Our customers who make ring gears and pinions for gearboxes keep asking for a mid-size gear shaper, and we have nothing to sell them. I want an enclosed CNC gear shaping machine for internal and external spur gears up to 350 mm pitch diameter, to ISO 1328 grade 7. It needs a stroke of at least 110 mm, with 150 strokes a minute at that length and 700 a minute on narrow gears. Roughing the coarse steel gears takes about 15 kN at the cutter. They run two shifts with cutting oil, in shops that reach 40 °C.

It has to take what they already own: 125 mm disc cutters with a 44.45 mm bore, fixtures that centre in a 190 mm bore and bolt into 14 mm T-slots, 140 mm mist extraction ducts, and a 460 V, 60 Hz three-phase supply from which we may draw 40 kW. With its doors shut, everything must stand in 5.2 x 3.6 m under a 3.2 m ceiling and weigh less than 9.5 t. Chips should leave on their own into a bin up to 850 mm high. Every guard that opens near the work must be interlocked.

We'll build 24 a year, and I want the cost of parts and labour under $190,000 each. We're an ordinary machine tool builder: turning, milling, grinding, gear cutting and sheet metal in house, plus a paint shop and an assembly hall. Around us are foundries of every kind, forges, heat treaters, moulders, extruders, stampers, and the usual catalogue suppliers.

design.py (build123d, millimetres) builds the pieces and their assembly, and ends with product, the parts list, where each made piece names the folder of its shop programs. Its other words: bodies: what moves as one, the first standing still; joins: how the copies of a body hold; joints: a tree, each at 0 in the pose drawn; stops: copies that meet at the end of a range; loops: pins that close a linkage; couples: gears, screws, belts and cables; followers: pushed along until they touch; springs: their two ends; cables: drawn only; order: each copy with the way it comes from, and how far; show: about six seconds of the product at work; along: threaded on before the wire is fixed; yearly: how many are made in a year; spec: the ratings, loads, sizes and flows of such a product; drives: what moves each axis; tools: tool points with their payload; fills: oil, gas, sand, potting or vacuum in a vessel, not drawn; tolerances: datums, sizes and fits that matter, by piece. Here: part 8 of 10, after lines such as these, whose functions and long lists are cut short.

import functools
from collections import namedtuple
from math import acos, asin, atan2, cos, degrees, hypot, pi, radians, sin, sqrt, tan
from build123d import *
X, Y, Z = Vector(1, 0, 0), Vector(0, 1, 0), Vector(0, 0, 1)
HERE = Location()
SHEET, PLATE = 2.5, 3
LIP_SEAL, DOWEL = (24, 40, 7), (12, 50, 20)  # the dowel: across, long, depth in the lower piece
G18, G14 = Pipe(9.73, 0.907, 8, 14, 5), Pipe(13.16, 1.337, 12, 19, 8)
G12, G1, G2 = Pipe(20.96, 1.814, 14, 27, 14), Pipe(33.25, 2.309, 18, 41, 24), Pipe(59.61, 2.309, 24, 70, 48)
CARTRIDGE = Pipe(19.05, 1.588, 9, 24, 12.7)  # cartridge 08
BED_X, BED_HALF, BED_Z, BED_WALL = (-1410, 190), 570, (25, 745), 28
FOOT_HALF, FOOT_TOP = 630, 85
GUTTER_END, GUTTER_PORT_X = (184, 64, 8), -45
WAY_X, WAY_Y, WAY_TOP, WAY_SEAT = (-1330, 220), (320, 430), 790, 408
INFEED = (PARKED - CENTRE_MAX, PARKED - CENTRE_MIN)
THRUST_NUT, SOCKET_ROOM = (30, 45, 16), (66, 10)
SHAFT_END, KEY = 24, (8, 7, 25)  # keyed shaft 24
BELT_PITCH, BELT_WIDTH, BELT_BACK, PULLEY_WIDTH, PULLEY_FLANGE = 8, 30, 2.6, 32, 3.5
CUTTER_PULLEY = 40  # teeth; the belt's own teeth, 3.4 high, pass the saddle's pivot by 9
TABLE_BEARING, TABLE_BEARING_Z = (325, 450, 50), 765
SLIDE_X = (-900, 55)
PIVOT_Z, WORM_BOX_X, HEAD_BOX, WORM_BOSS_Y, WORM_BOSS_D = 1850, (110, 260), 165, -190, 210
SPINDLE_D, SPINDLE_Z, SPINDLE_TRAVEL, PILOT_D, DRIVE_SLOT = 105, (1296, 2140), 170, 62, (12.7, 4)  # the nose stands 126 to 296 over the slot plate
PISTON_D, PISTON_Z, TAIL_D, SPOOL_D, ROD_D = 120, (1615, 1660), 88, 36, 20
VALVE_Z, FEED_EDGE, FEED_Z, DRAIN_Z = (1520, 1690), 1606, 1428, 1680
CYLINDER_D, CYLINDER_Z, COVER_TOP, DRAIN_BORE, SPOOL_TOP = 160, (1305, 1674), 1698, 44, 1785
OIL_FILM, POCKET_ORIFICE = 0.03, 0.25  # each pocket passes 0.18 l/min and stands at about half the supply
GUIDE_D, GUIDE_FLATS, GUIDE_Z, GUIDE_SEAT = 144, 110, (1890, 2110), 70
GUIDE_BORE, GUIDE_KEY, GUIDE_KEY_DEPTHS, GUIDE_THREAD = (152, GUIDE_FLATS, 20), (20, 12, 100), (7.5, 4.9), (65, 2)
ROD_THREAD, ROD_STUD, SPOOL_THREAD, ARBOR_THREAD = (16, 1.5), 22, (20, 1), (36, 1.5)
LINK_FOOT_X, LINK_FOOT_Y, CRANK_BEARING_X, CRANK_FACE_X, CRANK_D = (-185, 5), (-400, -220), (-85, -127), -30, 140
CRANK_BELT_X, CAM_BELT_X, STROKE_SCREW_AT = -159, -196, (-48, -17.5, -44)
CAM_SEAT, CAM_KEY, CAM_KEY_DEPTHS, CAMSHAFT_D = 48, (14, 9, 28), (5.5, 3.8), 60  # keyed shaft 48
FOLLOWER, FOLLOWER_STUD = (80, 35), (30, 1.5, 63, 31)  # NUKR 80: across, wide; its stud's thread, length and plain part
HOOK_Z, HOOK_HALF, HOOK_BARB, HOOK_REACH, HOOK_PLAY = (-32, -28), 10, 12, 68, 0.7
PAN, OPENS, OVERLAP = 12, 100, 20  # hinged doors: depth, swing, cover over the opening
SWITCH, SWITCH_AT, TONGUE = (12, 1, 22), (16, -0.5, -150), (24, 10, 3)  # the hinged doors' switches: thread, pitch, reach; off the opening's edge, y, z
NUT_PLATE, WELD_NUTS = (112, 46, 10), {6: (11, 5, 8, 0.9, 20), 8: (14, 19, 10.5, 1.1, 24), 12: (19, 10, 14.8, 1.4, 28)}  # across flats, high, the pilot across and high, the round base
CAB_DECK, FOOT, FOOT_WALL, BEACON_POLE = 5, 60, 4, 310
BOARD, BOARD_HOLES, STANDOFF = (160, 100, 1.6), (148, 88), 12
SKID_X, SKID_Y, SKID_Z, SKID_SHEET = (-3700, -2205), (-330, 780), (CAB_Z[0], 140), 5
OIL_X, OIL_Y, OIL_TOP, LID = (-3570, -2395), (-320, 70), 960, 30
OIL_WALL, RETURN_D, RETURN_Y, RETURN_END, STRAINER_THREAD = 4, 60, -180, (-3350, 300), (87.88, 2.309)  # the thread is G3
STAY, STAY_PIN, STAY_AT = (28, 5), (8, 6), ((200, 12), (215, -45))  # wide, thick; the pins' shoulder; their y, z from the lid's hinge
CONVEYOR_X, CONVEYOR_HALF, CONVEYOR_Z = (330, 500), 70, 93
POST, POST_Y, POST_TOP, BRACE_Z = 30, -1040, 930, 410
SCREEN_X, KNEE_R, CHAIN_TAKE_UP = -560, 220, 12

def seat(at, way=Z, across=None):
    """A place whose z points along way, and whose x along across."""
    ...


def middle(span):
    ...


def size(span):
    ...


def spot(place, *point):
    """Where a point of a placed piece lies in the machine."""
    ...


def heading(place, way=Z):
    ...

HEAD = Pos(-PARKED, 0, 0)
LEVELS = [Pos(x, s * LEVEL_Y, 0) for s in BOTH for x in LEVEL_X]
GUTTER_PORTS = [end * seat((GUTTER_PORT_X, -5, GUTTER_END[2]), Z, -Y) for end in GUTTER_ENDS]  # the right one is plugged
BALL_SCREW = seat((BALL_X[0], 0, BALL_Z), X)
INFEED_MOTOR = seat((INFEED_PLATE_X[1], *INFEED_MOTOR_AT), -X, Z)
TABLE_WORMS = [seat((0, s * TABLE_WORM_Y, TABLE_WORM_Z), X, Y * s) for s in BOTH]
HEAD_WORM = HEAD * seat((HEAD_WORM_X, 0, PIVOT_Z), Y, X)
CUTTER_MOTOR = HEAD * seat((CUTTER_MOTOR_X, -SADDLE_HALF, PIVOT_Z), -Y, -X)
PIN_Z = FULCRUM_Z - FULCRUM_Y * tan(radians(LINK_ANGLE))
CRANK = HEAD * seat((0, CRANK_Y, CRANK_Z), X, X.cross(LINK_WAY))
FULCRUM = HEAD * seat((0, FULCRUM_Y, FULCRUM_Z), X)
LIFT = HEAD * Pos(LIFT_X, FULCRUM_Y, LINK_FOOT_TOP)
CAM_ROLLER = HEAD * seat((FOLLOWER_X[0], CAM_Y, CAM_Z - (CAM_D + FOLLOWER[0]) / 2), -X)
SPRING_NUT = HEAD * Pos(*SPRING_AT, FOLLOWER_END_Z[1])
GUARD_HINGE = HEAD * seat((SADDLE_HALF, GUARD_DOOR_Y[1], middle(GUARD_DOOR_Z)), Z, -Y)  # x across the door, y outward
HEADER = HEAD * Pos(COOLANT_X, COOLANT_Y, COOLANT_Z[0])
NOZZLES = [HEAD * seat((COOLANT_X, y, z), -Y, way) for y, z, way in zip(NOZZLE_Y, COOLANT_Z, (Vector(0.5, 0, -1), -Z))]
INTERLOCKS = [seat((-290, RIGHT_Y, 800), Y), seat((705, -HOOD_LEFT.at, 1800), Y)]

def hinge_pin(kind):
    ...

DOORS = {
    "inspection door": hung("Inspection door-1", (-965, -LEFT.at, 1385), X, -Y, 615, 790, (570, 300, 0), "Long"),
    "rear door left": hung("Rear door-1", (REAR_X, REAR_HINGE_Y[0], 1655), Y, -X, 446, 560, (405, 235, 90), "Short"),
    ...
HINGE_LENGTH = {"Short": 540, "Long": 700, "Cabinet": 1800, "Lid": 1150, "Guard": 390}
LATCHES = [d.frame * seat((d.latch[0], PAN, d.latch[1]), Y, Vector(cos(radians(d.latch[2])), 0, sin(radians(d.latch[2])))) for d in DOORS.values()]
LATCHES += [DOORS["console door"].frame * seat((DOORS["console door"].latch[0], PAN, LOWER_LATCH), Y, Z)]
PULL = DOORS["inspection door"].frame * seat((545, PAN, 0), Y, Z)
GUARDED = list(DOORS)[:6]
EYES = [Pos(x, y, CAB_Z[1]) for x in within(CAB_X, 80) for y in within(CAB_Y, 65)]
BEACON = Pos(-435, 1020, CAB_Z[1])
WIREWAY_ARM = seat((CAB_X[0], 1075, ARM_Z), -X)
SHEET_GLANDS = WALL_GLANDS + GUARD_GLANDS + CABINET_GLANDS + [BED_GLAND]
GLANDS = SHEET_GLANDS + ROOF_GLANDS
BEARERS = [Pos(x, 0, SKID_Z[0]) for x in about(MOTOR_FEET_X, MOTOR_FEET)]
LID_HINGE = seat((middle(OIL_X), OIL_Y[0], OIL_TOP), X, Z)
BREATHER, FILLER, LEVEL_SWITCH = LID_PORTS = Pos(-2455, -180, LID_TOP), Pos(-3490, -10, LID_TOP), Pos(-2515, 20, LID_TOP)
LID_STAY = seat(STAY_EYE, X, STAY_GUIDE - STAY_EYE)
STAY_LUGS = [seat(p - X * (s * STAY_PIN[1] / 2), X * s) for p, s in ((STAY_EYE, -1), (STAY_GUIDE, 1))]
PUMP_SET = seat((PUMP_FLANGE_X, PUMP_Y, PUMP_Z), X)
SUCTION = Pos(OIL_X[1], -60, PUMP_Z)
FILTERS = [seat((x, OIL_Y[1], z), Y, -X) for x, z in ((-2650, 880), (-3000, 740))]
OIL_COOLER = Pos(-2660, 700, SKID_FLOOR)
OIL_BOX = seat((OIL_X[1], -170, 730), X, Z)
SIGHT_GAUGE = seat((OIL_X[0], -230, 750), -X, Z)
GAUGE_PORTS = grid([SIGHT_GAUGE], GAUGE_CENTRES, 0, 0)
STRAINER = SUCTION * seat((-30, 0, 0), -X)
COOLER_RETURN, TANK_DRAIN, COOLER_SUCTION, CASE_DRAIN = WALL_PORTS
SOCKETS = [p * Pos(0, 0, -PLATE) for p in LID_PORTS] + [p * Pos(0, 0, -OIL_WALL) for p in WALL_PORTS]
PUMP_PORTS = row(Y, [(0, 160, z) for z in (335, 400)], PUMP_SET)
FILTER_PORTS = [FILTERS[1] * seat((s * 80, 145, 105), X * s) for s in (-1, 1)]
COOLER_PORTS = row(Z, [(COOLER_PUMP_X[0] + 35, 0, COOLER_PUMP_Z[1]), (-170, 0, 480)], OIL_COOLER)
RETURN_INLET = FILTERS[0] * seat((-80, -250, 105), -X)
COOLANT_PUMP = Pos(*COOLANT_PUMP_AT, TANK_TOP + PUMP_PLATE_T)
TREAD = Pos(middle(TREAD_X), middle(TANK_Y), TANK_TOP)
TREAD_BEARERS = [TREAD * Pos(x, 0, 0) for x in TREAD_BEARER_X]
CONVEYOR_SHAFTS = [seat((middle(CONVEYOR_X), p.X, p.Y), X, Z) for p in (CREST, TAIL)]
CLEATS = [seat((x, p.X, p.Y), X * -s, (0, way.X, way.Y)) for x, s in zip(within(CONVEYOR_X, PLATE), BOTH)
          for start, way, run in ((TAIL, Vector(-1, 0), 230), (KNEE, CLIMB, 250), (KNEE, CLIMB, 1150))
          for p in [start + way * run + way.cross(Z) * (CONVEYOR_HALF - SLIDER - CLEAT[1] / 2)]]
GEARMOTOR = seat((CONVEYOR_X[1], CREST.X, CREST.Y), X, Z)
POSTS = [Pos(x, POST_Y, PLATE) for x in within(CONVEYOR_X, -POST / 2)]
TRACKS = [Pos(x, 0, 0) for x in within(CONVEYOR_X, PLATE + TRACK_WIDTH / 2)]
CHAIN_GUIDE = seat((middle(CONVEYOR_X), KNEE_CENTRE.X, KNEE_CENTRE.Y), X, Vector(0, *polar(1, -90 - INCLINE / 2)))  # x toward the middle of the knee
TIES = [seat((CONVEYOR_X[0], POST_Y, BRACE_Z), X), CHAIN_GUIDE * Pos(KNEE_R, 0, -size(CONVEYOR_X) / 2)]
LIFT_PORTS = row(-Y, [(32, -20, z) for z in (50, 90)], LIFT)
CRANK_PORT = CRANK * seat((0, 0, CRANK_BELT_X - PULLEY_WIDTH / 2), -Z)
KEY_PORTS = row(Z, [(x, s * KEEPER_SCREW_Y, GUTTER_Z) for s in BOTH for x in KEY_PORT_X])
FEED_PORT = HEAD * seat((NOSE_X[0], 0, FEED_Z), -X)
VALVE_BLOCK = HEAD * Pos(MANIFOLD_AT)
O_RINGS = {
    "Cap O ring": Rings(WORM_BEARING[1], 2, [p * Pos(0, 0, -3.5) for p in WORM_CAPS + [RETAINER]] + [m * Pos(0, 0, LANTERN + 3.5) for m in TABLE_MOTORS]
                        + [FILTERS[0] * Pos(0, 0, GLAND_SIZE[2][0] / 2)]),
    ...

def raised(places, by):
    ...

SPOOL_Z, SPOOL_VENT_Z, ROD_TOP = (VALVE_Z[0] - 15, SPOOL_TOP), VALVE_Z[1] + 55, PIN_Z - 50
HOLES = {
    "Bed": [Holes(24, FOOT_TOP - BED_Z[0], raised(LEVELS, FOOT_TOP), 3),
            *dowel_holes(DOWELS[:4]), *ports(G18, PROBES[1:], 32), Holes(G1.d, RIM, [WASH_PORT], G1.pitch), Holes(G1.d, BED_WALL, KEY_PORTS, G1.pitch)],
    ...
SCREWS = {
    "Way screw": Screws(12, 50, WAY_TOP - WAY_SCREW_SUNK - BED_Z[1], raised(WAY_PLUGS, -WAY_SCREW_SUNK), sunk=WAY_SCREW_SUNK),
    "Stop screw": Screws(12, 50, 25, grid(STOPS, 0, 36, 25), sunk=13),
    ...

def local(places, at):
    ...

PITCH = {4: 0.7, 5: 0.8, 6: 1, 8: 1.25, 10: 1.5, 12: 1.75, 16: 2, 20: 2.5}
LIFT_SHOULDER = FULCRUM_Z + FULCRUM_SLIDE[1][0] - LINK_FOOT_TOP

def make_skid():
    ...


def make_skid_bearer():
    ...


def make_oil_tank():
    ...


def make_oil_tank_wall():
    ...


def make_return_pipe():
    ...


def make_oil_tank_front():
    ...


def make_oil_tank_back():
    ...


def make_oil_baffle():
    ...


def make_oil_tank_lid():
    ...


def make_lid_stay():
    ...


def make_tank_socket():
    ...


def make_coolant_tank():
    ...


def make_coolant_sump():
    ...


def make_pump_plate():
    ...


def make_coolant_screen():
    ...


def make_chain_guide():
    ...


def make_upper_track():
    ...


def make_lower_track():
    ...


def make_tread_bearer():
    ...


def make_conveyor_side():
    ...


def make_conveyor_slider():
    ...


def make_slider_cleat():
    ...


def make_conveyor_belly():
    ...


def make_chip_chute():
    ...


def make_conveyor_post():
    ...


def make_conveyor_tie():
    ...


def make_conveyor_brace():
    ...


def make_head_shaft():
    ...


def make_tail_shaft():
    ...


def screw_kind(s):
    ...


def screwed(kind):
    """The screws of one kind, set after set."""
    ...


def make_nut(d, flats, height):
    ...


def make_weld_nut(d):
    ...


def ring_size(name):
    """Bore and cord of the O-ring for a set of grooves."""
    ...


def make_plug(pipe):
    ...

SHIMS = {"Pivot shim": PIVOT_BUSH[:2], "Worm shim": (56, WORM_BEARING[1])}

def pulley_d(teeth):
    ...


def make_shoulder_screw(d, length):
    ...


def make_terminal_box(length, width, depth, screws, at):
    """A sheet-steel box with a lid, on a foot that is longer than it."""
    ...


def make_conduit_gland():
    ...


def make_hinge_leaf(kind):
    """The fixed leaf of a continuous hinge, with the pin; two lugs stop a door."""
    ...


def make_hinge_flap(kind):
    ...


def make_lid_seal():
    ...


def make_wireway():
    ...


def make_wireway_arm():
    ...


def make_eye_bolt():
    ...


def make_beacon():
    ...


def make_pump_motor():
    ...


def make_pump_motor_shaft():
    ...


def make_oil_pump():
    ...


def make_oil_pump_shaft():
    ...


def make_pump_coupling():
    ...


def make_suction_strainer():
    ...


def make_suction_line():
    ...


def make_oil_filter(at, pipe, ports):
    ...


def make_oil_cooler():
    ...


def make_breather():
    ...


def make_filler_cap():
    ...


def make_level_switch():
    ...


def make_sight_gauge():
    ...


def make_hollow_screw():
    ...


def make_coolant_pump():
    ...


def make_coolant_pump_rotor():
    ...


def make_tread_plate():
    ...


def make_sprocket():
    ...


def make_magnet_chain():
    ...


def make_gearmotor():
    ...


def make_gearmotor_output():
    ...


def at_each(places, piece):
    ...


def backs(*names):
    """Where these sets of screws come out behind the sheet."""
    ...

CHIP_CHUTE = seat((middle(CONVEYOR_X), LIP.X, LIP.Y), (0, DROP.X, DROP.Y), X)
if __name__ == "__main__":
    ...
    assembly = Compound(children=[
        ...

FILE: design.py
        *at_each(EYES, make_eye_bolt()),  # Eye bolt
        BEACON * make_beacon(),  # Beacon-1
        *at_each(raised(raised(EYES + [BEACON], -CAB_DECK) + backs("Pump screw"), -14.8) + [SPRING_NUT], make_nut(16, 24, 14.8)),  # Nut M16
        HERE * make_wireway(),  # Wireway-1
        WIREWAY_ARM * make_wireway_arm(),  # Wireway arm-1
        *at_each(GLANDS, make_conduit_gland()),  # Conduit gland
        *at_each(raised(SHEET_GLANDS, -5 - SHEET), make_nut(32, 38, 5)),  # Gland nut

        HERE * make_skid(),  # Skid-1
        *at_each(BEARERS, make_skid_bearer()),  # Skid bearer
        HERE * make_oil_tank(),  # Oil tank-1
        HERE * make_oil_tank_wall(),  # Oil tank wall-1
        HERE * make_return_pipe(),  # Return pipe-1
        HERE * make_oil_tank_front(),  # Oil tank front-1
        HERE * make_oil_tank_back(),  # Oil tank back-1
        Pos(middle(OIL_X) - 150, 0, 0) * make_oil_baffle(),  # Oil baffle-1
        HERE * make_oil_tank_lid(),  # Oil tank lid-1
        HERE * make_lid_seal(),  # Lid seal-1
        *at_each(SOCKETS, make_tank_socket()),  # Tank socket
        *at_each([TANK_DRAIN] + [p * seat((0, 0, -BED_WALL), -Z) for p in KEY_PORTS] + GUTTER_PORTS[:1], make_plug(G1)),  # Drain plug
        LID_HINGE * make_hinge_leaf("Lid"),  # Lid hinge leaf-1
        LID_HINGE * make_hinge_flap("Lid"),  # Lid hinge flap-1
        LID_STAY * make_lid_stay(),  # Lid stay-1
        *at_each(STAY_LUGS, make_shoulder_screw(*STAY_PIN)),  # Stay pin
        BREATHER * make_breather(),  # Breather-1
        FILLER * make_filler_cap(),  # Filler cap-1
        LEVEL_SWITCH * make_level_switch(),  # Level switch-1
        SIGHT_GAUGE * make_sight_gauge(),  # Sight gauge-1
        *at_each(raised(GAUGE_PORTS, 18), make_hollow_screw()),  # Hollow screw
        OIL_BOX * make_terminal_box(350, 290, 125, "Oil box screw", OIL_BOX),  # Pump terminal box-1
        PUMP_SET * make_pump_motor(),  # Pump motor-1
        PUMP_SET * make_pump_motor_shaft(),  # Pump motor shaft-1
        PUMP_SET * make_oil_pump(),  # Oil pump-1
        PUMP_SET * make_oil_pump_shaft(),  # Oil pump shaft-1
        PUMP_SET * make_pump_coupling(),  # Pump coupling-1
        STRAINER * make_suction_strainer(),  # Suction strainer-1
        SUCTION * make_suction_line(),  # Suction line-1
        FILTERS[0] * make_oil_filter(FILTERS[0], G2, [RETURN_INLET]),  # Return filter-1
        FILTERS[1] * make_oil_filter(FILTERS[1], G1, FILTER_PORTS),  # Pressure filter-1
        OIL_COOLER * make_oil_cooler(),  # Oil cooler-1

        HERE * make_coolant_tank(),  # Coolant tank-1
        HERE * make_coolant_sump(),  # Coolant sump-1
        Pos(SCREEN_X, 0, 0) * make_coolant_screen(),  # Coolant screen-1
        HERE * make_pump_plate(),  # Pump plate-1
        TREAD * make_tread_plate(),  # Tread plate-1
        *at_each(TREAD_BEARERS, make_tread_bearer()),  # Tread bearer
        COOLANT_PUMP * make_coolant_pump(),  # Coolant pump-1
        COOLANT_PUMP * make_coolant_pump_rotor(),  # Coolant pump rotor-1
        *at_each([Pos(x, 0, 0) for x in (CONVEYOR_X[0], CONVEYOR_X[1] - PLATE)], make_conveyor_side()),  # Conveyor side
        HERE * make_conveyor_slider(),  # Conveyor slider-1
        *at_each(CLEATS, make_slider_cleat()),  # Slider cleat
        HERE * make_conveyor_belly(),  # Conveyor belly-1
        CHIP_CHUTE * make_chip_chute(),  # Chip chute-1
        *at_each(POSTS, make_conveyor_post()),  # Conveyor post
        *at_each(TIES, make_conveyor_tie()),  # Conveyor tie
        CHAIN_GUIDE * make_chain_guide(),  # Chain guide-1
        *at_each(TRACKS, make_upper_track()),  # Upper track
        *at_each(TRACKS, make_lower_track()),  # Lower track
        *at_each([p * seat((0, POST / 2, BRACE_Z - PLATE), Y) for p in POSTS], make_conveyor_brace()),  # Conveyor brace
        CONVEYOR_SHAFTS[0] * make_head_shaft(),  # Head shaft-1
        CONVEYOR_SHAFTS[1] * make_tail_shaft(),  # Tail shaft-1
        *at_each(CONVEYOR_SHAFTS, make_sprocket()),  # Sprocket
        Pos(middle(CONVEYOR_X), 0, 0) * make_magnet_chain(),  # Magnet chain-1
        GEARMOTOR * make_gearmotor(),  # Gearmotor-1
        GEARMOTOR * make_gearmotor_output(),  # Gearmotor output-1

        *at_each(backs("Gearmotor screw", "Chiller screw", "Door blank screw"), make_weld_nut(6)),  # Weld nut M6
        *at_each(backs("Filter screw", "Suction screw", "Oil box screw", "Cooler screw", "Exchanger screw"), make_weld_nut(8)),  # Closed weld nut
        *at_each(backs("Transformer screw") + raised(GAUGE_PORTS, -SKID_SHEET), make_weld_nut(12)),  # Weld nut M12
        *screwed("Cap screw M5x16"),  # Cap screw M5x16
        *screwed("Cap screw M5x50"),  # Cap screw M5x50
        *screwed("Cap screw M6x20"),  # Cap screw M6x20
        *screwed("Cap screw M6x100"),  # Cap screw M6x100
        *screwed("Cap screw M8x20"),  # Cap screw M8x20
        *screwed("Cap screw M8x30"),  # Cap screw M8x30
        *screwed("Cap screw M8x55"),  # Cap screw M8x55
        *screwed("Cap screw M8x150"),  # Cap screw M8x150
        *screwed("Cap screw M10x25"),  # Cap screw M10x25
        *screwed("Cap screw M10x45"),  # Cap screw M10x45
        *screwed("Cap screw M12x35"),  # Cap screw M12x35
        *screwed("Cap screw M12x50"),  # Cap screw M12x50
        *screwed("Cap screw M12x130"),  # Cap screw M12x130
        *screwed("Cap screw M16x60"),  # Cap screw M16x60
        *screwed("Cap screw M20x80"),  # Cap screw M20x80
        *screwed("Button screw M4x10"),  # Button screw M4x10
        *screwed("Button screw M5x16"),  # Button screw M5x16
        *screwed("Button screw M6x10"),  # Button screw M6x10
        *screwed("Button screw M6x16"),  # Button screw M6x16
        *screwed("Set screw M6x10"),  # Set screw M6x10
        *screwed("Set screw M12x16"),  # Set screw M12x16
    ])


# ================================================================ Pieces
CREAM, DARK, GREY, BLACK = "#ddd8c4 paint", "#3a3c3b paint", "#787d7a paint", "black paint"
BRIGHT, BLACKENED, BRONZE = "steel", "blackened steel", "phosphor bronze"
IRON, MILD, C45, ALLOY, CASE = "cast iron GJL-300", "mild steel S235", "steel C45", "alloy steel 42CrMo4", "case-hardening steel 16MnCr5"
SHEET_STEEL, STAINLESS = "steel DC01", "stainless steel 304"

MADE = [
    (IRON, DARK, "Bed, Levelling pad, Infeed bracket, Belt guard"),
    (IRON, GREY, "Table housing, Motor lantern, Column, Head frame, Saddle, Pulley cover, Link bracket"),
    (IRON, BRIGHT, "Table, Table riser, Wheel ring"),
    ("ductile iron GJS-600", BRIGHT, "Cylinder cover, Outer guide"),
    ("ductile iron GJS-600", GREY, "Follower arm"),
    (ALLOY, BRIGHT, "Way, Table spindle, Pivot shaft, Crankshaft, Camshaft, Drive key"),
    ("nitriding steel 31CrMoV9", BRIGHT, "Stroke cylinder, Cutter spindle, Moving guide, Crank slide"),
    (CASE, BRIGHT, "Table worm, Cutter worm, Spool, Spool ring, Cutter adapter, Back off cam"),
    ("hardened shaft steel", BRIGHT, "Spool rod, Link"),
    ("spring steel", BLACKENED, "Back off spring"),
    (C45, BRIGHT, "Slot plate, Keeper, Rod block, Fulcrum slide, Inner spacer, Outer spacer, Head shaft, Tail shaft"),
    (C45, BLACKENED, "Infeed stop, Thrust cap, Worm cap, Crank cap, Cutter nut, Cam flange, Manifold, Fixture pot, Timing dial, Worm retainer, "
                     "Clamp strap, Thrust disc"),
    ("bronze CuSn12", BRONZE, "Table wheel, Cutter wheel, Gib, Pivot bush, Rod bush, Swivel, Crank swivel"),
    ("PTFE slideway liner", "#3f6f78 plastic", "Way liner, Side liner"),
    ("rubber NBR", "black rubber", "Way wiper, Hose curtain, Work window gasket, Window bar gasket, Side window gasket, Inspection window gasket"),
    (MILD, BLACKENED, "Wiper plate, Gearbox shim, Infeed motor plate, Lid stay"),
    (MILD, "zinc steel", "Work window frame, Window bar, Side window frame, Inspection window frame, Nut plate, Door hook"),
    ("PA6", "black plastic", "Door rail"),
    ("FR4", "green plastic", "Interface board"),
    ("PC", "clear", "Work door window, Side window, Inspection window"),
    (MILD, GREY, "Head cover, Back cover, Cutter motor plate, Pivot cap"),
    (SHEET_STEEL, GREY, "Table apron, Table drive cover, Guide guard, Guide guard lid, Guard door, Guard door stop, Linkage cover, Linkage cover side, "
                        "Linkage cover lid, Angle foot"),
    (MILD, DARK, "Bed cover, Gutter end, Cable duct, Tray bracket, Bracket gusset, Splash tray, Door track, Door stop, Foot, Coolant tank, Coolant sump, "
                 "Pump plate, Conveyor side, Conveyor post, Conveyor tie, Conveyor brace, Chain guide, Tread bearer"),
    (SHEET_STEEL, DARK, "Rear guard, Curtain clamp"),
    (STAINLESS, DARK, "Conveyor belly"),  # the magnets return close over it
    (SHEET_STEEL, CREAM, "Left wall, Right wall, Front wall, Rear wall, Hood left, Hood rear, Hood front, Hood right, Hood cheek, Roof, Stub flange, Work door, "
                         "Work door top, Side door, Inspection door, Rear door, Hood hatch, Front door, Cabinet shell, Cabinet door frame, Cabinet door, "
                         "Console door, Door blank, Console shell, Console side, Transformer box, Transformer box side, Louvre plate"),
    (MILD, CREAM, "Mist stub, Lifting pad, Weld lug, Tank socket, Work door pin, Work door sector, Door stile, Long rib, Short roof rib, Cabinet floor, Cabinet roof, "
                  "Cabinet mullion, Skid, Skid bearer, Switch tab, Oil tank, Oil tank wall, Return pipe, Oil tank front, Oil tank back, Oil baffle, Oil tank lid"),
    ("galvanised steel DX51D", "zinc steel", "Cabinet chassis"),
    (STAINLESS, STAINLESS, "Conveyor slider, Slider cleat, Chip chute, Coolant screen, Button plate, Upper track, Lower track"),
]


def xyz(v):
    return [round(c, 6) for c in Vector(v)]


def thread(male, d, pitch, span, at=HERE):
    return {"male": male, "d": d, "pitch": pitch, "from": xyz(spot(at, 0, 0, span[0])), "to": xyz(spot(at, 0, 0, span[1]))}


def tapped(name, at, *numbers):
    s = SCREWS[name]
    return [thread(False, s.d, PITCH[s.d], (-s.grip, -s.length - PITCH[s.d]), p) for k, p in enumerate(local(s.places, at), 1) if k in numbers or not numbers]


def buy(what, finish, grams, threads=(), material="steel"):
    return {"bought": what, "finish": finish, "material": material, "grams": grams, **({"threads": list(threads)} if threads else {})}


def pulley(teeth, grams, d=SHAFT_END):
    return buy(f"timing pulley {teeth}-8M-30, flanged, bore {d} keyed", BLACKENED, grams, [thread(False, 6, 1, (d / 2, pulley_d(teeth) / 2), seat((0, 0, 0), Y))])


def unit(what, *parts):
    """The parts of one bought unit: (name, finish, grams[, threads[, material]])."""
    return {name: buy(what, *rest) for name, *rest in parts}


def screw_in(what, pipe, grams, finish="zinc steel"):
    return buy(what, finish, grams, [thread(True, pipe.d, pipe.pitch, (0, -pipe.length))])


def ported(pipe, ports, at):
    return [thread(False, pipe.d, pipe.pitch, (0, -pipe.length - 4), p) for p in local(ports, at)]


PLASTIC, ZINC = "black plastic", "zinc steel"
INTERLOCK_THREADS = tapped("Work interlock screw", INTERLOCKS[0])
BOUGHT = {
    **{screw_kind(s): {"bought": f"{s.head} M{s.d}x{s.length}"} for s in SCREWS.values()},
    "Levelling screw": {"bought": "ISO4017 M24x100"},
    "Levelling nut": {"bought": "ISO4032 M24"},
    "Gib washer": buy("heavy washer DIN 6340 10.5, hardened", BLACKENED, 16),
    "Nut M16": {"bought": "ISO4032 M16"},
    screw_kind(SCREWS["Stroke screw"]): buy("socket cap screw M6 x 100, threaded to the head", BLACKENED, 21, [thread(True, 6, PITCH[6], (0, -100))]),
    **{f"Weld nut M{d}": buy(f"flanged weld nut M{d}", BRIGHT, grams, [thread(False, d, PITCH[d], (0, -WELD_NUTS[d][1]))]) for d, grams in ((6, 6), (12, 18))},
    "Closed weld nut": buy("closed flanged weld nut M8", BRIGHT, 22, [thread(False, 8, PITCH[8], (0, -16))]),
    **{name: buy(f"shim washer DIN 988 {d} x {outside}, 0.5 to 1.5 to suit", BRIGHT, grams) for (name, (d, outside)), grams in zip(SHIMS.items(), (6, 13))},
    "Grommet": buy("open grommet 60 x 50, NBR", "black rubber", 14, material="rubber"),
    "Standoff": buy("standoff M4 x 12, male and female", "brass", 4, [thread(True, 4, PITCH[4], (0, -6)), thread(False, 4, PITCH[4], (STANDOFF, 1.5))], "brass"),
    "Earth stud": buy("weld-on earth boss M6 with ring lug and nut", "copper", 22),
    "Wire duct": buy("slotted wire duct 60 x 60", "#8d9194 plastic", 210, material="PVC"),
    "Table cable entry": buy("split cable entry with four grommets", PLASTIC, 190, material="PA6"),
    "Guard cable entry": buy("split cable entry with nine grommets", PLASTIC, 130, material="PA6"),
    **{f"{d.copy[:-2]} seal": buy(f"hollow door seal 10 x 11, NBR, frame {d.width} x {d.height}", "black rubber", round(0.12 * (d.width + d.height)), material="rubber")
       for d in DOORS.values()},
    "Lid seal": buy(f"hollow door seal 10 x 11, NBR, frame {size(OIL_X)} x {size(OIL_Y)}", "black rubber", 190, material="rubber"),
    "Link pin": {"bought": "ISO2338 10x32"},
    "Dowel": {"bought": f"ISO2338 {DOWEL[0]}x{DOWEL[1]}"},
    **{name: {"bought": "ORING {}x{}".format(*ring_size(name)), "material": "rubber NBR"} for name in O_RINGS},
    "Rod O ring": {"bought": f"ORING {ROD_D - 1}x3", "material": "rubber NBR"},
    **unit("angular contact bearing 7206, sealed", ("Thrust bearing inner", BRIGHT, 60), ("Thrust bearing outer", BRIGHT, 140)),
    **unit("angular contact bearing 7207", ("Worm bearing inner", BRIGHT, 85), ("Worm bearing outer", BRIGHT, 195)),
    **unit("sealed spherical roller bearing 22208-2RS, 40 x 80 x 28", ("Cam bearing inner", BRIGHT, 170), ("Cam bearing outer", BRIGHT, 400)),
    **unit("track roller bearing NUKR 80", ("Cam follower stud", BRIGHT, 680, [thread(True, *FOLLOWER_STUD[:2], (-FOLLOWER_STUD[3], -FOLLOWER_STUD[2]))]), ("Cam follower", BRIGHT, 950)),
    **unit("rotary union G1/8 on ball bearings, one passage, 3500 rpm", ("Union rotor", BRIGHT, 40, [thread(True, *G18[:2], (0, -G18.length))]), ("Union housing", "brass", 140, (), "brass")),
    "Cam oil jet": screw_in("oil jet G1/8 with a lance of 110", G18, 35),
    "Cam key": buy("parallel key 14 x 9 x 28", BRIGHT, 25),
    "Link bush": buy("plain bearing bush ISO 3547 10 x 12 x 12, PTFE on sintered bronze", BRONZE, 3, material="bronze"),
    **unit("crossed roller bearing 325 x 450 x 50", ("Table bearing inner", BRIGHT, 8000), ("Table bearing outer", BRIGHT, 17000)),
    **unit("two-bolt flange bearing 204", ("Flange bearing", DARK, 300), ("Bearing insert", BRIGHT, 130, [thread(False, 6, PITCH[6], (10, 15), seat((0, 0, 29), Y))])),
    **unit("track roller bearing KR32", ("Roller stud", BRIGHT, 35, [thread(True, 12, 1.5, (0, -18))]), ("Roller", BRIGHT, 65)),
    **unit("ground ball screw 40 x 10", ("Ball screw", BRIGHT, 6200, [thread(True, 30, 1.5, (-32, -50))]), ("Ball nut", BRIGHT, 1500)),
    **unit("servo motor 130 frame, 400 V, 12 N m, 3000 rpm, with absolute encoder and brake",
           ("Servo case", BLACK, 11500), ("Servo encoder", "#c0281e plastic", 700), ("Servo shaft", BRIGHT, 350)),
    **unit("bevel gearbox 3:1, 120 N m", ("Gearbox case", GREY, 8500), ("Gearbox input", BRIGHT, 450), ("Gearbox output", BRIGHT, 440)),
    **unit("linear rail 20 with block", ("Fulcrum rail", BRIGHT, 350), ("Fulcrum block", BRIGHT, 330, tapped("Fulcrum screw", FULCRUM))),
    **unit("hydraulic cylinder 25 x 50, 160 bar, with position sensor and lock valve",
           ("Lift cylinder", BLACKENED, 1900, [thread(False, *G18[:2], (0, -11), p) for p in local(LIFT_PORTS, LIFT)]),
           ("Lift rod", "chrome", 180, [thread(True, 8, 1.25, (LIFT_SHOULDER, LIFT_SHOULDER + 14))])),
    **unit("three-phase motor IEC 160L B35, 460 V, 15 kW, 1760 rpm, with thermal protector", ("Pump motor", GREY, 118000), ("Pump motor shaft", BRIGHT, 1900)),
    **unit("immersion pump with motor, 460 V, 0.75 kW, 100 l/min, with thermal protector", ("Coolant pump", BLACK, 24000), ("Coolant pump rotor", BRIGHT, 700)),
    **unit("worm gear motor 460 V, 0.37 kW, 28 rpm, hollow shaft 24", ("Gearmotor", BLACK, 13000), ("Gearmotor output", BRIGHT, 500)),
    **unit("quarter-turn latch with key-locked wing handle or T-handle", ("Latch body", "chrome", 30, [thread(True, 16, 1.5, (0, -14))]),
           ("Latch handle", "chrome", 40), ("Tee handle", "chrome", 110), ("Latch tongue", ZINC, 18)),
    "Latch nut": buy("thin panel nut M16 x 1.5", ZINC, 8, [thread(False, 16, 1.5, (0, 5))]),
    **{f"{kind} hinge {part}": buy(f"weld-on continuous {'torque hinge' if kind == 'Guard' else 'hinge'} {length}{'' if kind == 'Lid' else ' with stop'}", CREAM, round(length * grams))
       for kind, length in HINGE_LENGTH.items() for part, grams in (("leaf", 0.6), ("flap", 0.35))},
    **unit("CNC display unit with keyboard, 24 V, 60 W", ("Display", "#2f3133 plastic", 9000), ("Screen", "#10181a plastic", 400, (), "glass"),
           ("Display keys", "#d9d9d2 plastic", 190, (), "ABS")),
    **unit("machine operator panel with emergency stop and handwheel, 24 V", ("Operator panel", "#2f3133 plastic", 2200), ("Operator keys", "#d9d9d2 plastic", 150, (), "ABS"),
           ("Emergency stop button", "#c0281e plastic", 40, (), "ABS"), ("Emergency stop collar", "#d8b521 plastic", 4, (), "ABS"),
           ("Pulse handwheel", "aluminium", 220, (), "aluminium")),
    "Screw pulley": pulley(48, 2600),
    "Motor pulley": pulley(24, 500),
    "Head pulley": pulley(32, 1050),
    "Cutter pulley": pulley(CUTTER_PULLEY, 1750),
    "Cam pulley": pulley(32, 720, CAM_SEAT),
    **{name: buy(f"timing belt {length}-8M-30", "black rubber", round(0.17 * length), material="rubber")
       for name, length in (("Infeed belt", 720), ("Cutter belt", 1320), ("Crank belt", 1216), ("Cam belt", 1264))},
    "Guide key": buy("parallel key 20 x 12 x 100", BRIGHT, 180),
    "Key": buy("parallel key 8 x 7 x 25", BRIGHT, 10),
    "Thrust nut": buy("precision lock nut M30 x 1.5, 45 x 16, with locking pads", BLACKENED, 105, [thread(False, 30, 1.5, (0, THRUST_NUT[2]))]),
    "Guide nut": buy("self-locking lock nut KM13", BLACKENED, 200, [thread(False, 65, 2, (0, 12))]),
    "T nut": buy("T-slot nut 14, M12", BLACKENED, 35, [thread(False, 12, 1.75, (-6, -22))]),
    "Coupling": buy("bellows coupling 24 x 24, keyed, 60 N m", "aluminium", 350, [thread(False, 6, 1, (15.3, 27), seat((0, 0, z), X)) for z in (40, 80)]),
    "Table seal": buy("V-ring seal 500, NBR, stretched on its seat", "black rubber", 200, material="rubber"),
    "Spool nut": buy("self-locking lock nut KM4", BLACKENED, 19, [thread(False, 20, 1, (0, 6))]),
    "Piston seal": buy("piston seal 120 x 110 x 10, bronze-filled PTFE slide ring on an NBR energiser, 15 m/s", "black rubber", 22, material="rubber"),
    "Back up ring": {**buy("back-up ring 116.8 x 120 x 1.4, PTFE, scarf-cut", "white plastic", 2, material="PTFE"), "flexible": True},
    "Rod seal": buy("rod seal 105 x 117 x 10, bronze-filled PTFE step ring on an NBR energiser, 15 m/s", "black rubber", 25, material="rubber"),
    "Rod wiper": buy("rod wiper seal 105 x 113 x 6, PTFE scraper ring on an NBR energiser, 15 m/s", "black rubber", 10, material="rubber"),
    "Hub seal": buy("rotary seal 250 x 260 x 8, NBR", "black rubber", 35, material="rubber"),
    "Shaft seal": buy("radial shaft seal 24 x 40 x 7, NBR", "black rubber", 9, material="rubber"),
    "Screw cover": buy("telescopic spiral cover 97 x 116, 75 closed, 650 open", BLACKENED, 1900, material="spring steel"),
    "Limit switch": buy("inductive limit switch 24 V, 5 mm range, IP67", PLASTIC, 110, material="PBT-GF30"),
    "Temperature probe": screw_in("temperature sensor Pt100, G1/8", G18, 45, STAINLESS),
    "Restrictor": buy(f"orifice screw M6 x 8 with a screen, bore {POCKET_ORIFICE}", "brass", 1.5, [thread(True, 6, 1, (0, -8))], "brass"),
    "Oil plug": screw_in("screw plug G1/2 with bonded seal", G12, 48),
    "Gallery plug": screw_in("screw plug G1/4 with bonded seal", G14, 18),
    "Oil window": screw_in("oil level window G1/2", G12, 40, "brass"),
    "Lube fitting": screw_in("straight fitting G1/8", G18, 22),
    "Oil fitting": screw_in("straight fitting G1/4", G14, 50),
    "Feed fitting": screw_in("straight fitting G1", G1, 320),
    "Drain fitting": screw_in("straight fitting G2", G2, 1000),
    "Relief valve": screw_in("cartridge relief valve 08, set to 85 bar", CARTRIDGE, 150),
    "Dump valve": screw_in("cartridge solenoid valve 08, normally open, 24 V, 17 W", CARTRIDGE, 330, BLACK),
    "Lift valve": buy("4/3 solenoid valve NG6 with throttle inserts 0.6, 24 V, 30 W", BLACK, 1950),
    "Pressure gauge": screw_in("pressure gauge 63, 160 bar, G1/4", G14, 210, STAINLESS),
    "Pressure transducer": screw_in("pressure transducer 160 bar with a switch output at 50 bar, 24 V, G1/4", G14, 110, STAINLESS),
    "Shaper cutter": buy("disc shaper cutter, module 5, 25 teeth, bore 44.45, coated high-speed steel", "#c9a23c paint", 1900),
    "Ring gear": buy("workpiece: ring gear, module 5, 56 teeth", BRIGHT, 18600),
    "Accumulator": buy("bladder accumulator 6 l, 210 bar", BLACK, 15000, [thread(True, *G1[:2], (0, -18))]),
    "Lube pump": buy("way lubrication pump with worm box, strainer and motor 115 V, 90 W", "#4b4e50 paint", 9000),
    "Lube valves": buy("block of three solenoid valves, 24 V, 30 W each", "aluminium", 7000),
    "Lube distributor": buy("progressive lubricant distributor, 6 outlets", "aluminium", 400),
    "Drain pipe": buy("pipe fittings 1 with elbow, union and cap", ZINC, 1700, [thread(True, *G1[:2], (0, -GUTTER_END[2]))]),
    "Conduit gland": buy("conduit gland M32", ZINC, 90, [thread(True, 32, 1.5, (0, -12))], "zinc"),
    "Gland nut": buy("gland nut M32", ZINC, 20, [thread(False, 32, 1.5, (0, 5))]),
    "Bed terminal box": buy("terminal box 300 x 300 x 130, IP65", DARK, 4500),
    "Head terminal box": buy("terminal box 670 x 280 x 120, IP65", GREY, 8000),
    "Pump terminal box": buy("terminal box 350 x 290 x 125, IP65", CREAM, 5000),
    "Knurled knob": buy("knurled thumb screw M8 x 22", BRIGHT, 100, [thread(True, 8, 1.25, (0, -22))]),
    "Coolant header": buy("pipe fittings 3/4 with two ball valves", GREY, 3500, [thread(False, 20, 1.814, (0, -14), p) for p in local(NOZZLES, HEADER)]),
    "Coolant nozzle": buy("segmented coolant hose 1/2 with nozzle", "#1f5fbf plastic", 50, [thread(True, 20, 1.814, (0, -12))], "acetal (POM)"),
    "Pipe clamp": buy("split pipe clamp 27, lower half", PLASTIC, 90, material="PP"),
    "Pipe clamp cap": buy("split pipe clamp 27, upper half", PLASTIC, 28, material="PP"),
    "Wash pipe": buy("pipe fittings 1 with union, check valve and drain cock", DARK, 7000),
    **unit("L-handle with 8 mm square spindle, quarter turn, spring detent at both ends", ("Lever rose", "chrome", 90, [thread(True, 16, 1.5, (0, -20))], "zinc"),
           ("Door lever", "chrome", 260, [thread(False, 6, PITCH[6], (HOOK_Z[0] + 0.3, HOOK_Z[0] + 13))])),
    "Guard knob": buy("knurled thumb screw DIN 464 M4 x 5", BRIGHT, 9, [thread(True, 4, PITCH[4], (0, -5))]),
    "Spanner peg": buy("shoulder screw ISO 7379 16 x 30, M12", BLACKENED, 98, [thread(True, 12, PITCH[12], (0, -18))]),
    "Stay pin": buy("shoulder screw ISO 7379 8 x 6, M6", BLACKENED, 9, [thread(True, 6, PITCH[6], (0, -11))]),
    "Way plug": buy("steel cap 20 x 4 for a guideway's bolt hole", BRIGHT, 10),
    "Door pull": buy("bow handle 100", "chrome", 90, tapped("Pull screw", PULL)),
    "Work door interlock": buy("tongue-operated solenoid guard locking switch with extended head, 24 V, 7 W", PLASTIC, 650, INTERLOCK_THREADS, "PA6-GF30"),
    "Side door interlock": buy("tongue-operated solenoid guard locking switch, 24 V, 7 W", PLASTIC, 600, INTERLOCK_THREADS, "PA6-GF30"),
    "Work door actuator": buy("angled tongue for a guard lock", ZINC, 30),
    "Side door actuator": buy("straight tongue for a guard lock", ZINC, 30),
    "Door interlock switch": buy("coded magnetic safety switch M12 x 1, two channels, 24 V, IP67", STAINLESS, 30, [thread(True, *SWITCH[:2], (0, -SWITCH[2]))], STAINLESS),
    "Door interlock magnet": buy("coded magnet actuator for bonding", "red plastic", 15, material="PA6-GF30"),
    "Work lamp": buy("machine lamp 24 V, 20 W, IP67", "aluminium", 1200, material="aluminium"),
    "Air set": buy("air filter and regulator G1/4, 10 bar", BLACK, 450, material="aluminium"),
    "Chiller": buy("cabinet air conditioner 460 V, 900 W", CREAM, 38000),
    "Heat exchanger": buy("cabinet heat exchanger with fans, 115 V, 100 W", BLACK, 11000),
    "Isolator": buy("lockable main switch 600 V, 100 A", "#c0281e plastic", 600, material="PA6-GF30"),
    "Servo amplifier": buy("servo amplifier 400 V, 20 A", "#d8b521 plastic", 6000, material="aluminium"),
    "Controller": buy("CNC rack with PLC and power supply, 24 V, 200 W", "#d8b521 plastic", 11000, material="aluminium"),
    "Power switchgear": buy("main breaker 63 A and motor protection on a DIN rail, 460 V", "#b9bbb8 plastic", 4500, material="PA6"),
    "Contactor row": buy("contactors 460 V with 24 V coils on a DIN rail", "#b9bbb8 plastic", 5000, material="PA6"),
    "Input output row": buy("input and output modules 24 V on a DIN rail", "#b9bbb8 plastic", 1800, material="PA6"),
    "Control switchgear": buy("24 V 40 A supply, its breakers, safety relays and relays on a DIN rail", "#b9bbb8 plastic", 4000, material="PA6"),
    "Terminal row": buy("terminals and earth bar on a DIN rail", "#b9bbb8 plastic", 1400, material="PA6"),
    "Transformer": buy("three-phase autotransformer 460/400 V, 25 kVA, losses 200 W, with 115 V winding", GREY, 95000),
    **{name: buy(f"{name.lower()} 22, 24 V", PLASTIC, 35, [thread(True, 22, 1, (0, -14)), thread(True, 26, 1, (1, 12))], "PA6") for name in ("Push button", "Selector switch")},
    "Bezel": buy("front ring M26 x 1 for a 22 device", "chrome", 18, [thread(False, 26, 1, (0, 12))], "aluminium"),
    "Blanking plug": buy("blanking plug 22", GREY, 15, [thread(True, 22, 1, (0, -12))], "PA6"),
    "Button nut": buy("ring nut M22 x 1", PLASTIC, 3, [thread(False, 22, 1, (0, 6))], "PA6"),
    "Eye bolt": buy("eye bolt M16", CREAM, 300, [thread(True, 16, 2, (0, -24))]),
    "Beacon": buy("signal lamp on a pole, 24 V, 5 W", "#55575a plastic", 600, [thread(True, 16, 2, (0, -24))], "PC"),
    "Wireway": buy("wireway 100 x 100 with two elbows", CREAM, 4500),
    "Wireway arm": buy("wireway 100 x 100 x 400", CREAM, 3500),
    **unit("pressure-compensated piston pump 63 cm3, 70 bar, with bell housing, relief and check valves",
           ("Oil pump", BLACK, 47000, ported(G1, PUMP_PORTS, PUMP_SET)), ("Oil pump shaft", BRIGHT, 1000)),
    "Pump coupling": buy("jaw coupling 42 x 32, keyed, 265 N m", BLACKENED, 3600, [thread(False, 12, PITCH[12], (21, 42.5), seat((0, 0, 80), Y))]),

    "Suction strainer": buy("suction strainer G3, 125 micron, 300 l/min", ZINC, 1200, [thread(False, *STRAINER_THREAD, (0, 28))]),
    "Drain plug": screw_in("magnetic screw plug G1 with bonded seal", G1, 150),
    "Suction line": buy("suction pipe fittings 3 with ball valve", CREAM, 17000, [thread(True, *STRAINER_THREAD, (-24, -50), seat((0, 0, 0), X))]),
    "Return filter": buy("vented return filter for a gravity drain, 160 l/min, 250 micron mesh with magnet", CREAM, 12000, ported(G2, [RETURN_INLET], FILTERS[0])),
    "Pressure filter": buy("pressure filter 160 l/min, 10 micron, 100 bar", CREAM, 12000, ported(G1, FILTER_PORTS, FILTERS[1])),
    "Oil cooler": buy("off-line oil cooler with fan, thermostat and pump of 40 l/min, 460 V, 1.1 kW", BLACK, 38000, ported(G1, COOLER_PORTS, OIL_COOLER), "aluminium"),
    "Breather": buy("spin-on breather G1", "white paint", 900, [thread(True, *G1[:2], (0, -18))]),
    "Filler cap": buy("filler cap G1", ZINC, 250, [thread(True, *G1[:2], (0, -18))]),
    "Level switch": buy("ultrasonic level switch G1, range 60 to 600, 24 V", CREAM, 800, [thread(True, *G1[:2], (0, -18))]),
    "Sight gauge": buy("oil level gauge 254 with its seals", "aluminium", 350, material="aluminium"),
    "Hollow screw": buy("hollow screw M12 x 35 for an oil level gauge", ZINC, 40, [thread(True, 12, PITCH[12], (-14, -35))]),
    "Tread plate": buy("tread plate 3 mm, cut to size and drilled", DARK, 10300),
    "Sprocket": buy("sprocket 08B, 20 teeth, bore 24 keyed", BRIGHT, 450, [thread(False, 6, 1, (12, 23), seat((0, 0, 10), Y))]),
    "Magnet chain": buy("roller chain 08B with extended pins and 14 bar magnets", BLACKENED, 9000),
}
MADE_MORE = {
    "Bed": {"threads": [thread(False, 24, 3, (FOOT_TOP, BED_Z[0]), p) for p in LEVELS] + [thread(False, *G1[:2], (0, -BED_WALL), p) for p in KEY_PORTS]},
    "Saddle": {"threads": [thread(False, *G1[:2], (0, -G1.length - 3), HEAD.inverse() * FEED_PORT)]},
    "Manifold": {"threads": [thread(False, h.d, h.pitch, (0, -h.depth), p) for h in HOLES["Manifold"] if h.pitch for p in local(h.places, VALVE_BLOCK)]},
    "Cutter spindle": {"threads": [thread(True, *GUIDE_THREAD, (GUIDE_Z[1] - 1, SPINDLE_Z[1]))]},
    "Spool": {"threads": [thread(False, *ROD_THREAD, (SPOOL_TOP, SPOOL_TOP - ROD_STUD - 3)), thread(True, *SPOOL_THREAD, (VALVE_Z[0] - 3, SPOOL_Z[0]))]},
    "Spool rod": {"threads": [thread(True, *ROD_THREAD, (z + 4 * s, z + ROD_STUD * s)) for z, s in ((SPOOL_TOP, -1), (ROD_TOP, 1))]},
    "Rod block": {"threads": [thread(False, *ROD_THREAD, (ROD_TOP - PIN_Z, ROD_TOP - PIN_Z + ROD_STUD + 3))]},
    "Crankshaft": {"threads": [thread(True, 30, 1.5, (CRANK_BELT_X + PULLEY_WIDTH / 2, CRANK_BEARING_X[1])), thread(False, *G18[:2], (0, -G18.length - 3), CRANK.inverse() * CRANK_PORT)]},
    "Cutter adapter": {"threads": [thread(True, *ARBOR_THREAD, (-54, -67))]},
    "Cutter nut": {"threads": [thread(False, *ARBOR_THREAD, (0, -13))]},
}
PIECES = {name: {"folder": name.lower().replace(" ", "_"), "material": material, "finish": finish, **MADE_MORE.get(name, {})}
          for material, finish, names in MADE for name in names.split(", ")} | BOUGHT


# ================================================================ Bodies and joins
def numbered(item):
    """The name and numbers in "Way 1-2" or "Key 4"; a bare name is the one copy, or the whole set of screws."""
    name, _, numbers = item.rpartition(" ")
    if not numbers[0].isdigit():
        name, numbers = item, f"1-{len(SCREWS[item].places) if item in SCREWS else 1}"
    ends = [int(n) for n in numbers.split("-")]
    return name, range(ends[0], ends[-1] + 1)


def named(text):
    """Copies from a list such as "Bed, Way 1-2, Key 4, Way screw"."""
    found = []
    for name, numbers in map(numbered, text.split(", ")):
        before = 0
        if name in SCREWS:
            earlier, name = list(SCREWS.values())[:list(SCREWS).index(name)], screw_kind(SCREWS[name])
            before = sum(len(s.places) for s in earlier if screw_kind(s) == name)
        found += [f"{name}-{before + k}" for k in numbers]
    return found


def hinge_of(name, part):
    kind = DOORS[name].hinge
    return f"{kind} hinge {part} {[n for n, d in DOORS.items() if d.hinge == kind].index(name) + 1}"


def leaf_of(name):
    return " ".join(DOORS[name].copy.split("-"))


def latch(k, *parts):
    """Parts of a latch: the enclosure's have wing handles, the cabinet's T-handles."""
    return ", ".join(f"Tee handle {k - len(GUARDED)}" if part == "handle" and k > len(GUARDED) else f"Latch {part} {k}" for part in parts)


def seal_of(name):
    return DOORS[name].copy.replace("-", " seal ")


DOOR_WALLS = dict(zip(DOORS, ("Left wall", "Rear wall", "Rear wall", "Hood rear", "Hood rear", "Front wall", "Cabinet door frame", "Cabinet door frame", "Cabinet shell")))
ON_DOORS = {"inspection door": ", Inspection window, Inspection window gasket, Inspection window frame, Inspection window screw, Door pull, Pull screw",
            "cabinet door front": ", Chiller, Chiller screw, Weld nut M6 5-8, Earth stud 2, Long rib 2-3", "console door": ", Earth stud 6, " + latch(len(LATCHES), "body", "nut"),
            "cabinet door rear": ", Door blank, Door blank screw, Weld nut M6 9-12, Isolator, Isolator screw, Earth stud 3"}
BODIES = {
    "bed": "Bed",
    "ball screw": "Ball screw, Thrust bearing inner 1-2, Thrust nut, Screw pulley, Key 1, Screw pulley grub",
    "infeed motor": "Servo shaft 1, Motor pulley, Motor pulley grub",
    "table": "Table spindle, Table wheel, Table wheel screw, Table bearing inner, Table, Table screw, Table riser, Slot plate, Slot plate screw, T nut 1-4, "
             "Fixture pot, Fixture screw, Dowel 7, Ring gear, Clamp strap 1-2, Strap screw",
    "right worm": "Table worm 1, Worm bearing inner 1-2, Coupling 1, Key 7, Coupling grub 1-2, Servo shaft 2",
    "left worm": "Table worm 2, Worm bearing inner 3-4, Coupling 2, Key 8, Coupling grub 3-4, Servo shaft 3",
    "column": "Column, Way liner 1-2, Side liner, Gib, Gib washer 1-2, Rear gib screw, Front gib screw, Keeper 1-2, Keeper screw, Way wiper 1-4, Wiper screw, Ball nut, Ball nut screw, Head frame, Frame screw, "
              "Head cover, Head cover screw, Knurled knob 1-2, Back cover, Back cover screw, Pivot shaft 1-2, Pivot shim 1-2, Pivot screw, Pivot cap 1-2, Pivot cap screw, "
              "Gearbox case, Servo case 5, Servo encoder 5, Stroke motor screw, Link bracket, Link bracket screw, Thrust bearing outer 3-4, Crank belt, Cam belt, "
              "Fulcrum rail, Rail screw, Lift cylinder, Lift screw, Cam bearing outer 1-2, Cam oil jet, Union housing, Cam flange, Cam flange screw, Back off spring, Linkage cover, "
              "Linkage cover side, Linkage cover lid, Angle foot 1-3, Cover foot screw, Head terminal box, Tower screw, Manifold, Manifold screw, Accumulator, Coolant header, "
              "Lube distributor 1-2, Distributor screw, Lube fitting 1-7, Wiper plate 1-4, Dowel 5-6, Temperature probe 1, Gearbox shim, Outer spacer, Crank cap, "
              "Crank cap screw, Shaft seal 4, Relief valve, Dump valve, Lift valve, Lift valve screw, Pressure gauge, Pressure transducer, "
              "Gallery plug 2-4, Oil fitting 2-4, Oil fitting 7, Feed fitting 2-3, "
              "Coolant nozzle 1-2, Pipe clamp 1-2, Pipe clamp cap 1-2, Pipe clamp screw, Spanner peg 1-2, Grommet 1-4",
    "saddle": "Saddle, Pivot bush 1-2, Stroke cylinder, Cylinder screw, Cylinder cover, Cylinder cover screw, Wheel ring, Wheel ring screw, Worm bearing outer 5-6, "
              "Worm retainer, Head cap screw, Cutter motor plate, Motor plate screw, Servo case 4, Servo encoder 4, Cutter motor screw, Cutter belt, Pulley cover, "
              "Pulley cover screw, Guide guard, Guide guard lid, Guard screw, Follower arm, Follower screw, Cam follower stud, Spring screw, Nut M16 10, Thrust disc 2, Rod seal, Rod wiper, Hub seal, "
              "Cylinder O ring 1-2, Cover O ring, Back up ring, Wheel O ring 1-2, Cap O ring 3, Shaft seal 3, Restrictor 1-4, Oil plug 3, Gallery plug 1, Oil fitting 1, "
              "Oil fitting 6, Feed fitting 1, Drain fitting, Guard door stop, Guard hinge leaf, Worm shim 3-4, Thrust disc, Worm thrust screw",
    "guard door": "Guard door, Guard hinge flap, Guard knob",
    "cutter wheel": "Cutter wheel, Outer guide, Outer guide screw, Guide O ring 1-2, Restrictor 5-8",
    "cutter worm": "Cutter worm, Worm bearing inner 5-6, Cutter pulley 1, Key 2, Worm pulley grub",
    "cutter motor": "Servo shaft 4, Cutter pulley 2, Cutter pulley grub",
    "spindle": "Cutter spindle, Piston seal, Rod bush, Rod O ring, Moving guide, Guide key, Guide nut, Cutter adapter, Adapter O ring, Drive key, "
               "Drive key screw, Adapter screw, Shaper cutter, Cutter nut",
    "spool": "Spool, Spool rod, Spool ring, Spool nut, Rod block, Link pin",
    "link": "Link, Link bush",
    "crank swivel": "Crank swivel",
    "fulcrum swivel": "Swivel",
    "crank": "Crankshaft, Thrust bearing inner 3-4, Inner spacer, Thrust nut 2, Crank stop screw, Stroke screw keeper, Union rotor, Head pulley 1, Key 3, Crank pulley grub",
    "crank slide": "Crank slide",
    "stroke screw": "Stroke screw",
    "stroke lock": "Crank slide grub",
    "gearbox": "Gearbox output, Head pulley 2-3, Gearbox pulley grub",
    "stroke motor": "Servo shaft 5, Gearbox input",
    "camshaft": "Camshaft, Back off cam, Cam bearing inner 1-2, Cam pulley, Cam key 1-2, Timing dial, Camshaft grub",
    "cam roller": "Cam follower",
    "fulcrum": "Fulcrum slide, Fulcrum block, Fulcrum screw, Swivel screw, Lube fitting 8, Lift rod",
    "work door": "Work door, Work door top, Work door sector, Work door pin, Bearing insert 4, Insert grub 4, Work door window, Door window screw, "
                 "Door stile 1-2, Roller stud 1-2, Roller 1-2, Lever rose 1, Latch nut 11, Work window gasket 1-2, Window bar gasket 1-2, "
                 "Work window frame 1-2, Window bar 1-2, Work door actuator, Actuator screw 1-2",
    "side door": "Side door, Side window, Side window screw, Lever rose 2, Latch nut 12, Side window gasket, Side window frame, Side door actuator, Actuator screw 3-4",
    "work door lever": "Door lever 1, Door hook 1, Hook screw 1",
    "side door lever": "Door lever 2, Door hook 2, Hook screw 2",
    **{name: f"{leaf_of(name)}, {seal_of(name)}, {hinge_of(name, 'flap')}, {latch(k, 'body', 'nut')}{ON_DOORS.get(name, '')}"
       + (f", Door interlock magnet {k}" if name in GUARDED else "") for k, name in enumerate(DOORS, 1)},
    **{f"{name} latch": latch(k, "handle", "tongue") for k, name in enumerate(DOORS, 1)},
    "console door lower latch": latch(len(LATCHES), "handle", "tongue"),
    "oil tank lid": "Oil tank lid, Lid seal, Tank socket 1-3, Lid hinge flap, Lid hinge screw, Breather, Filler cap, Level switch, Weld lug 3, Stay pin 1",
    "lid stay": "Lid stay",
    "oil pump": "Pump motor shaft, Pump coupling, Pump coupling grub, Oil pump shaft",
    "coolant pump": "Coolant pump rotor",
    "conveyor head": "Head shaft, Sprocket 1, Key 4, Key 6, Head sprocket grub, Bearing insert 1, Insert grub 1, Gearmotor output",
    "conveyor tail": "Tail shaft, Sprocket 2, Key 5, Tail sprocket grub, Bearing insert 2-3, Insert grub 2-3",
}


def joined(how, *pairs):
    """Each copy of the first list to the one copy of the second, or to its partner there."""
    return [[a, others[k % len(others)], how] for first, second in pairs for others in [named(second)] for k, a in enumerate(named(first))]


JOINS = [
    *joined("glue", ("Way liner 1-2, Side liner", "Column"), ("Lid seal", "Oil tank lid"), ("Table cable entry", "Bed"), ("Guard cable entry", "Rear guard"),
            ("Worm bearing inner 6", "Cutter worm"),
            ("Gutter end 1-2", "Bed"), ("Way plug 1-8", "Way 1"), ("Way plug 9-16", "Way 2"), ("Work window gasket 1-2", "Work door"), *[(seal_of(name), leaf_of(name)) for name in DOORS],
            *[(f"Door interlock magnet {k}", leaf_of(name)) for k, name in enumerate(GUARDED, 1)]),
    *joined("press", ("Pivot bush 1-2", "Saddle"), ("Rod bush", "Cutter spindle"), ("Link pin", "Rod block"), ("Table seal", "Table housing"),
            ("Worm bearing inner 1-2", "Table worm 1"), ("Worm bearing inner 3-4", "Table worm 2"), ("Worm bearing inner 5", "Cutter worm"),
            ("Thrust bearing inner 3-4", "Crankshaft"), ("Cam bearing inner 1-2, Back off cam", "Camshaft"), ("Link bush", "Link"), ("Dowel 1-4", "Bed"), ("Dowel 5-6", "Column"),
            ("Dowel 7", "Fixture pot"), ("Shaft seal 1-2", "Motor lantern 1-2"), ("Shaft seal 3", "Worm retainer"), ("Shaft seal 4", "Cam flange")),
    *joined("clamp", ("Pipe clamp cap 1-2", "Coolant header")),
    *joined("weld", ("Bracket gusset 1-6", "Tray bracket 1-6"), ("Guide guard lid, Guard door stop, Guard hinge leaf", "Guide guard"), ("Guard hinge flap", "Guard door"),
            ("Linkage cover side, Linkage cover lid, Angle foot 1-3", "Linkage cover"),
            ("Rear guard", "Rear wall"), ("Hood left, Hood right", "Hood rear"), ("Hood left, Hood cheek", "Hood front"),
            ("Hood left, Hood rear, Hood front, Hood right, Hood cheek", "Roof"), ("Mist stub 1-2", "Stub flange 1-2"),
            *[("Window bar 1-2", f"Work window frame {k}") for k in (1, 2)],
            ("Work door top, Door stile 1-2", "Work door"), ("Work door top, Work door pin", "Work door sector"), ("Door track, Door stop", "Splash tray"), ("Door stop 2-3", "Right wall, Left wall"),
            *[(hinge_of(name, "flap"), leaf_of(name)) for name in DOORS],
            ("Cabinet door frame, Cabinet floor, Cabinet roof, Cabinet chassis, Console shell", "Cabinet shell"), ("Console side 1-2", "Console shell"),
            ("Foot 1-4", "Cabinet floor"), ("Transformer box side 1-2, Angle foot 4-5", "Transformer box"),
            ("Foot 5-8, Oil tank", "Skid"), ("Oil tank front, Oil tank back, Oil tank wall, Oil baffle, Lid hinge leaf", "Oil tank"), ("Tank socket 1-3", "Oil tank lid"),
            ("Oil tank front, Oil tank back, Return pipe, Tank socket 4-7, Closed weld nut 1-4", "Oil tank wall"), ("Closed weld nut 5-12", "Oil tank front"),
            ("Lifting pad 1-4, Long rib, Short roof rib", "Roof"), ("Cabinet door frame, Cabinet floor, Cabinet roof", "Cabinet mullion"),
            ("Weld nut M12 1-4", "Cabinet roof"), ("Skid bearer 1-2, Lifting pad 5-8, Closed weld nut 13-16", "Skid"), ("Weld nut M6 1-4", "Conveyor side 2"),
            ("Weld nut M6 5-8, Long rib 2-3", "Cabinet door 1"), ("Weld nut M6 9-12", "Cabinet door 2"),
            *[(f"Switch tab {k}", DOOR_WALLS[name]) for k, name in enumerate(GUARDED, 1)], ("Closed weld nut 17-20", "Cabinet shell"),
            ("Weld lug 1-2", "Hood left"), ("Weld lug 3", "Oil tank lid"), ("Weld lug 4, Weld nut M12 5-6", "Oil tank back"),
            ("Earth stud 1-8", "Cabinet shell, Cabinet door 1-2, Rear wall, Oil tank front, Console door, Transformer box, Cabinet roof"), ("Coolant screen, Tread bearer 1-3", "Coolant tank"),
            ("Chain guide, Conveyor side 1-2", "Conveyor tie 2"), ("Upper track 1-2, Lower track 1-2", "Conveyor side 1-2"),
            ("Coolant sump, Pump plate, Conveyor post 1-2", "Coolant tank"), ("Conveyor side 1-2", "Coolant sump"), ("Slider cleat 1-6, Chip chute", "Conveyor slider"),
            ("Conveyor side 1-2", "Conveyor belly"), ("Conveyor post 1-2", "Conveyor side 1-2"),
            ("Conveyor post 1-2", "Conveyor tie"), ("Conveyor brace 1-2", "Conveyor post 1-2")),
]


# ================================================================ Joints and drives
def joint(name, kind, on, moves, at, axis=None, span=None, **more):
    """A joint at the origin of the place at, about or along its z unless an axis is given."""
    return {"name": name, "type": kind, "on": on, "moves": moves, "at": xyz(spot(at)), "axis": xyz(axis or heading(at)), **({"range": list(span)} if span else {}), **more}


def rotor(name, on, at, axis=None):
    return joint(name, "hinge", on, name, at, axis)


def stop(name, at, pair):
    return {"joint": name, "at": at, "between": named(pair)}


def couple(follows, drive, pair, **more):
    return {"follows": follows, "drive": drive, "between": named(pair), **more}


def drive(name, pair, rated, peak, speed, **more):
    return {"joint": name, "by": named(pair), "rated": round(rated, 1), "peak": round(peak, 1), "speed": round(speed, 1), **more}


BACK_OFF, GEARBOX_RATIO, SLACKEN = 0.05, 3, 180
SETTING = {"stroke lock": SLACKEN, "crank": 0, "stroke position": 0}
JOINTS = [
    joint("infeed", "slide", "bed", "column", HEAD * Pos(middle(SLIDE_X), 0, WAY_TOP), X, INFEED),
    rotor("ball screw", "bed", BALL_SCREW),
    rotor("infeed motor", "bed", INFEED_MOTOR, X),
    joint("work rotation", "hinge", "bed", "table", Pos(0, 0, TABLE_BEARING_Z)),
    rotor("right worm", "bed", TABLE_WORMS[0]),
    rotor("left worm", "bed", TABLE_WORMS[1]),
    joint("back off", "hinge", "column", "saddle", HEAD * Pos(0, 0, PIVOT_Z), Y, (0, BACK_OFF)),
    rotor("cam roller", "saddle", CAM_ROLLER),
    joint("guard door", "hinge", "saddle", "guard door", GUARD_HINGE * Pos(hinge_pin("Guard")), span=(0, OPENS), holds_by=named("Guard hinge flap, Guard hinge leaf")),
    joint("cutter rotation", "hinge", "saddle", "cutter wheel", HEAD * Pos(0, 0, PIVOT_Z)),
    rotor("cutter worm", "saddle", HEAD_WORM),
    rotor("cutter motor", "saddle", CUTTER_MOTOR, Y),
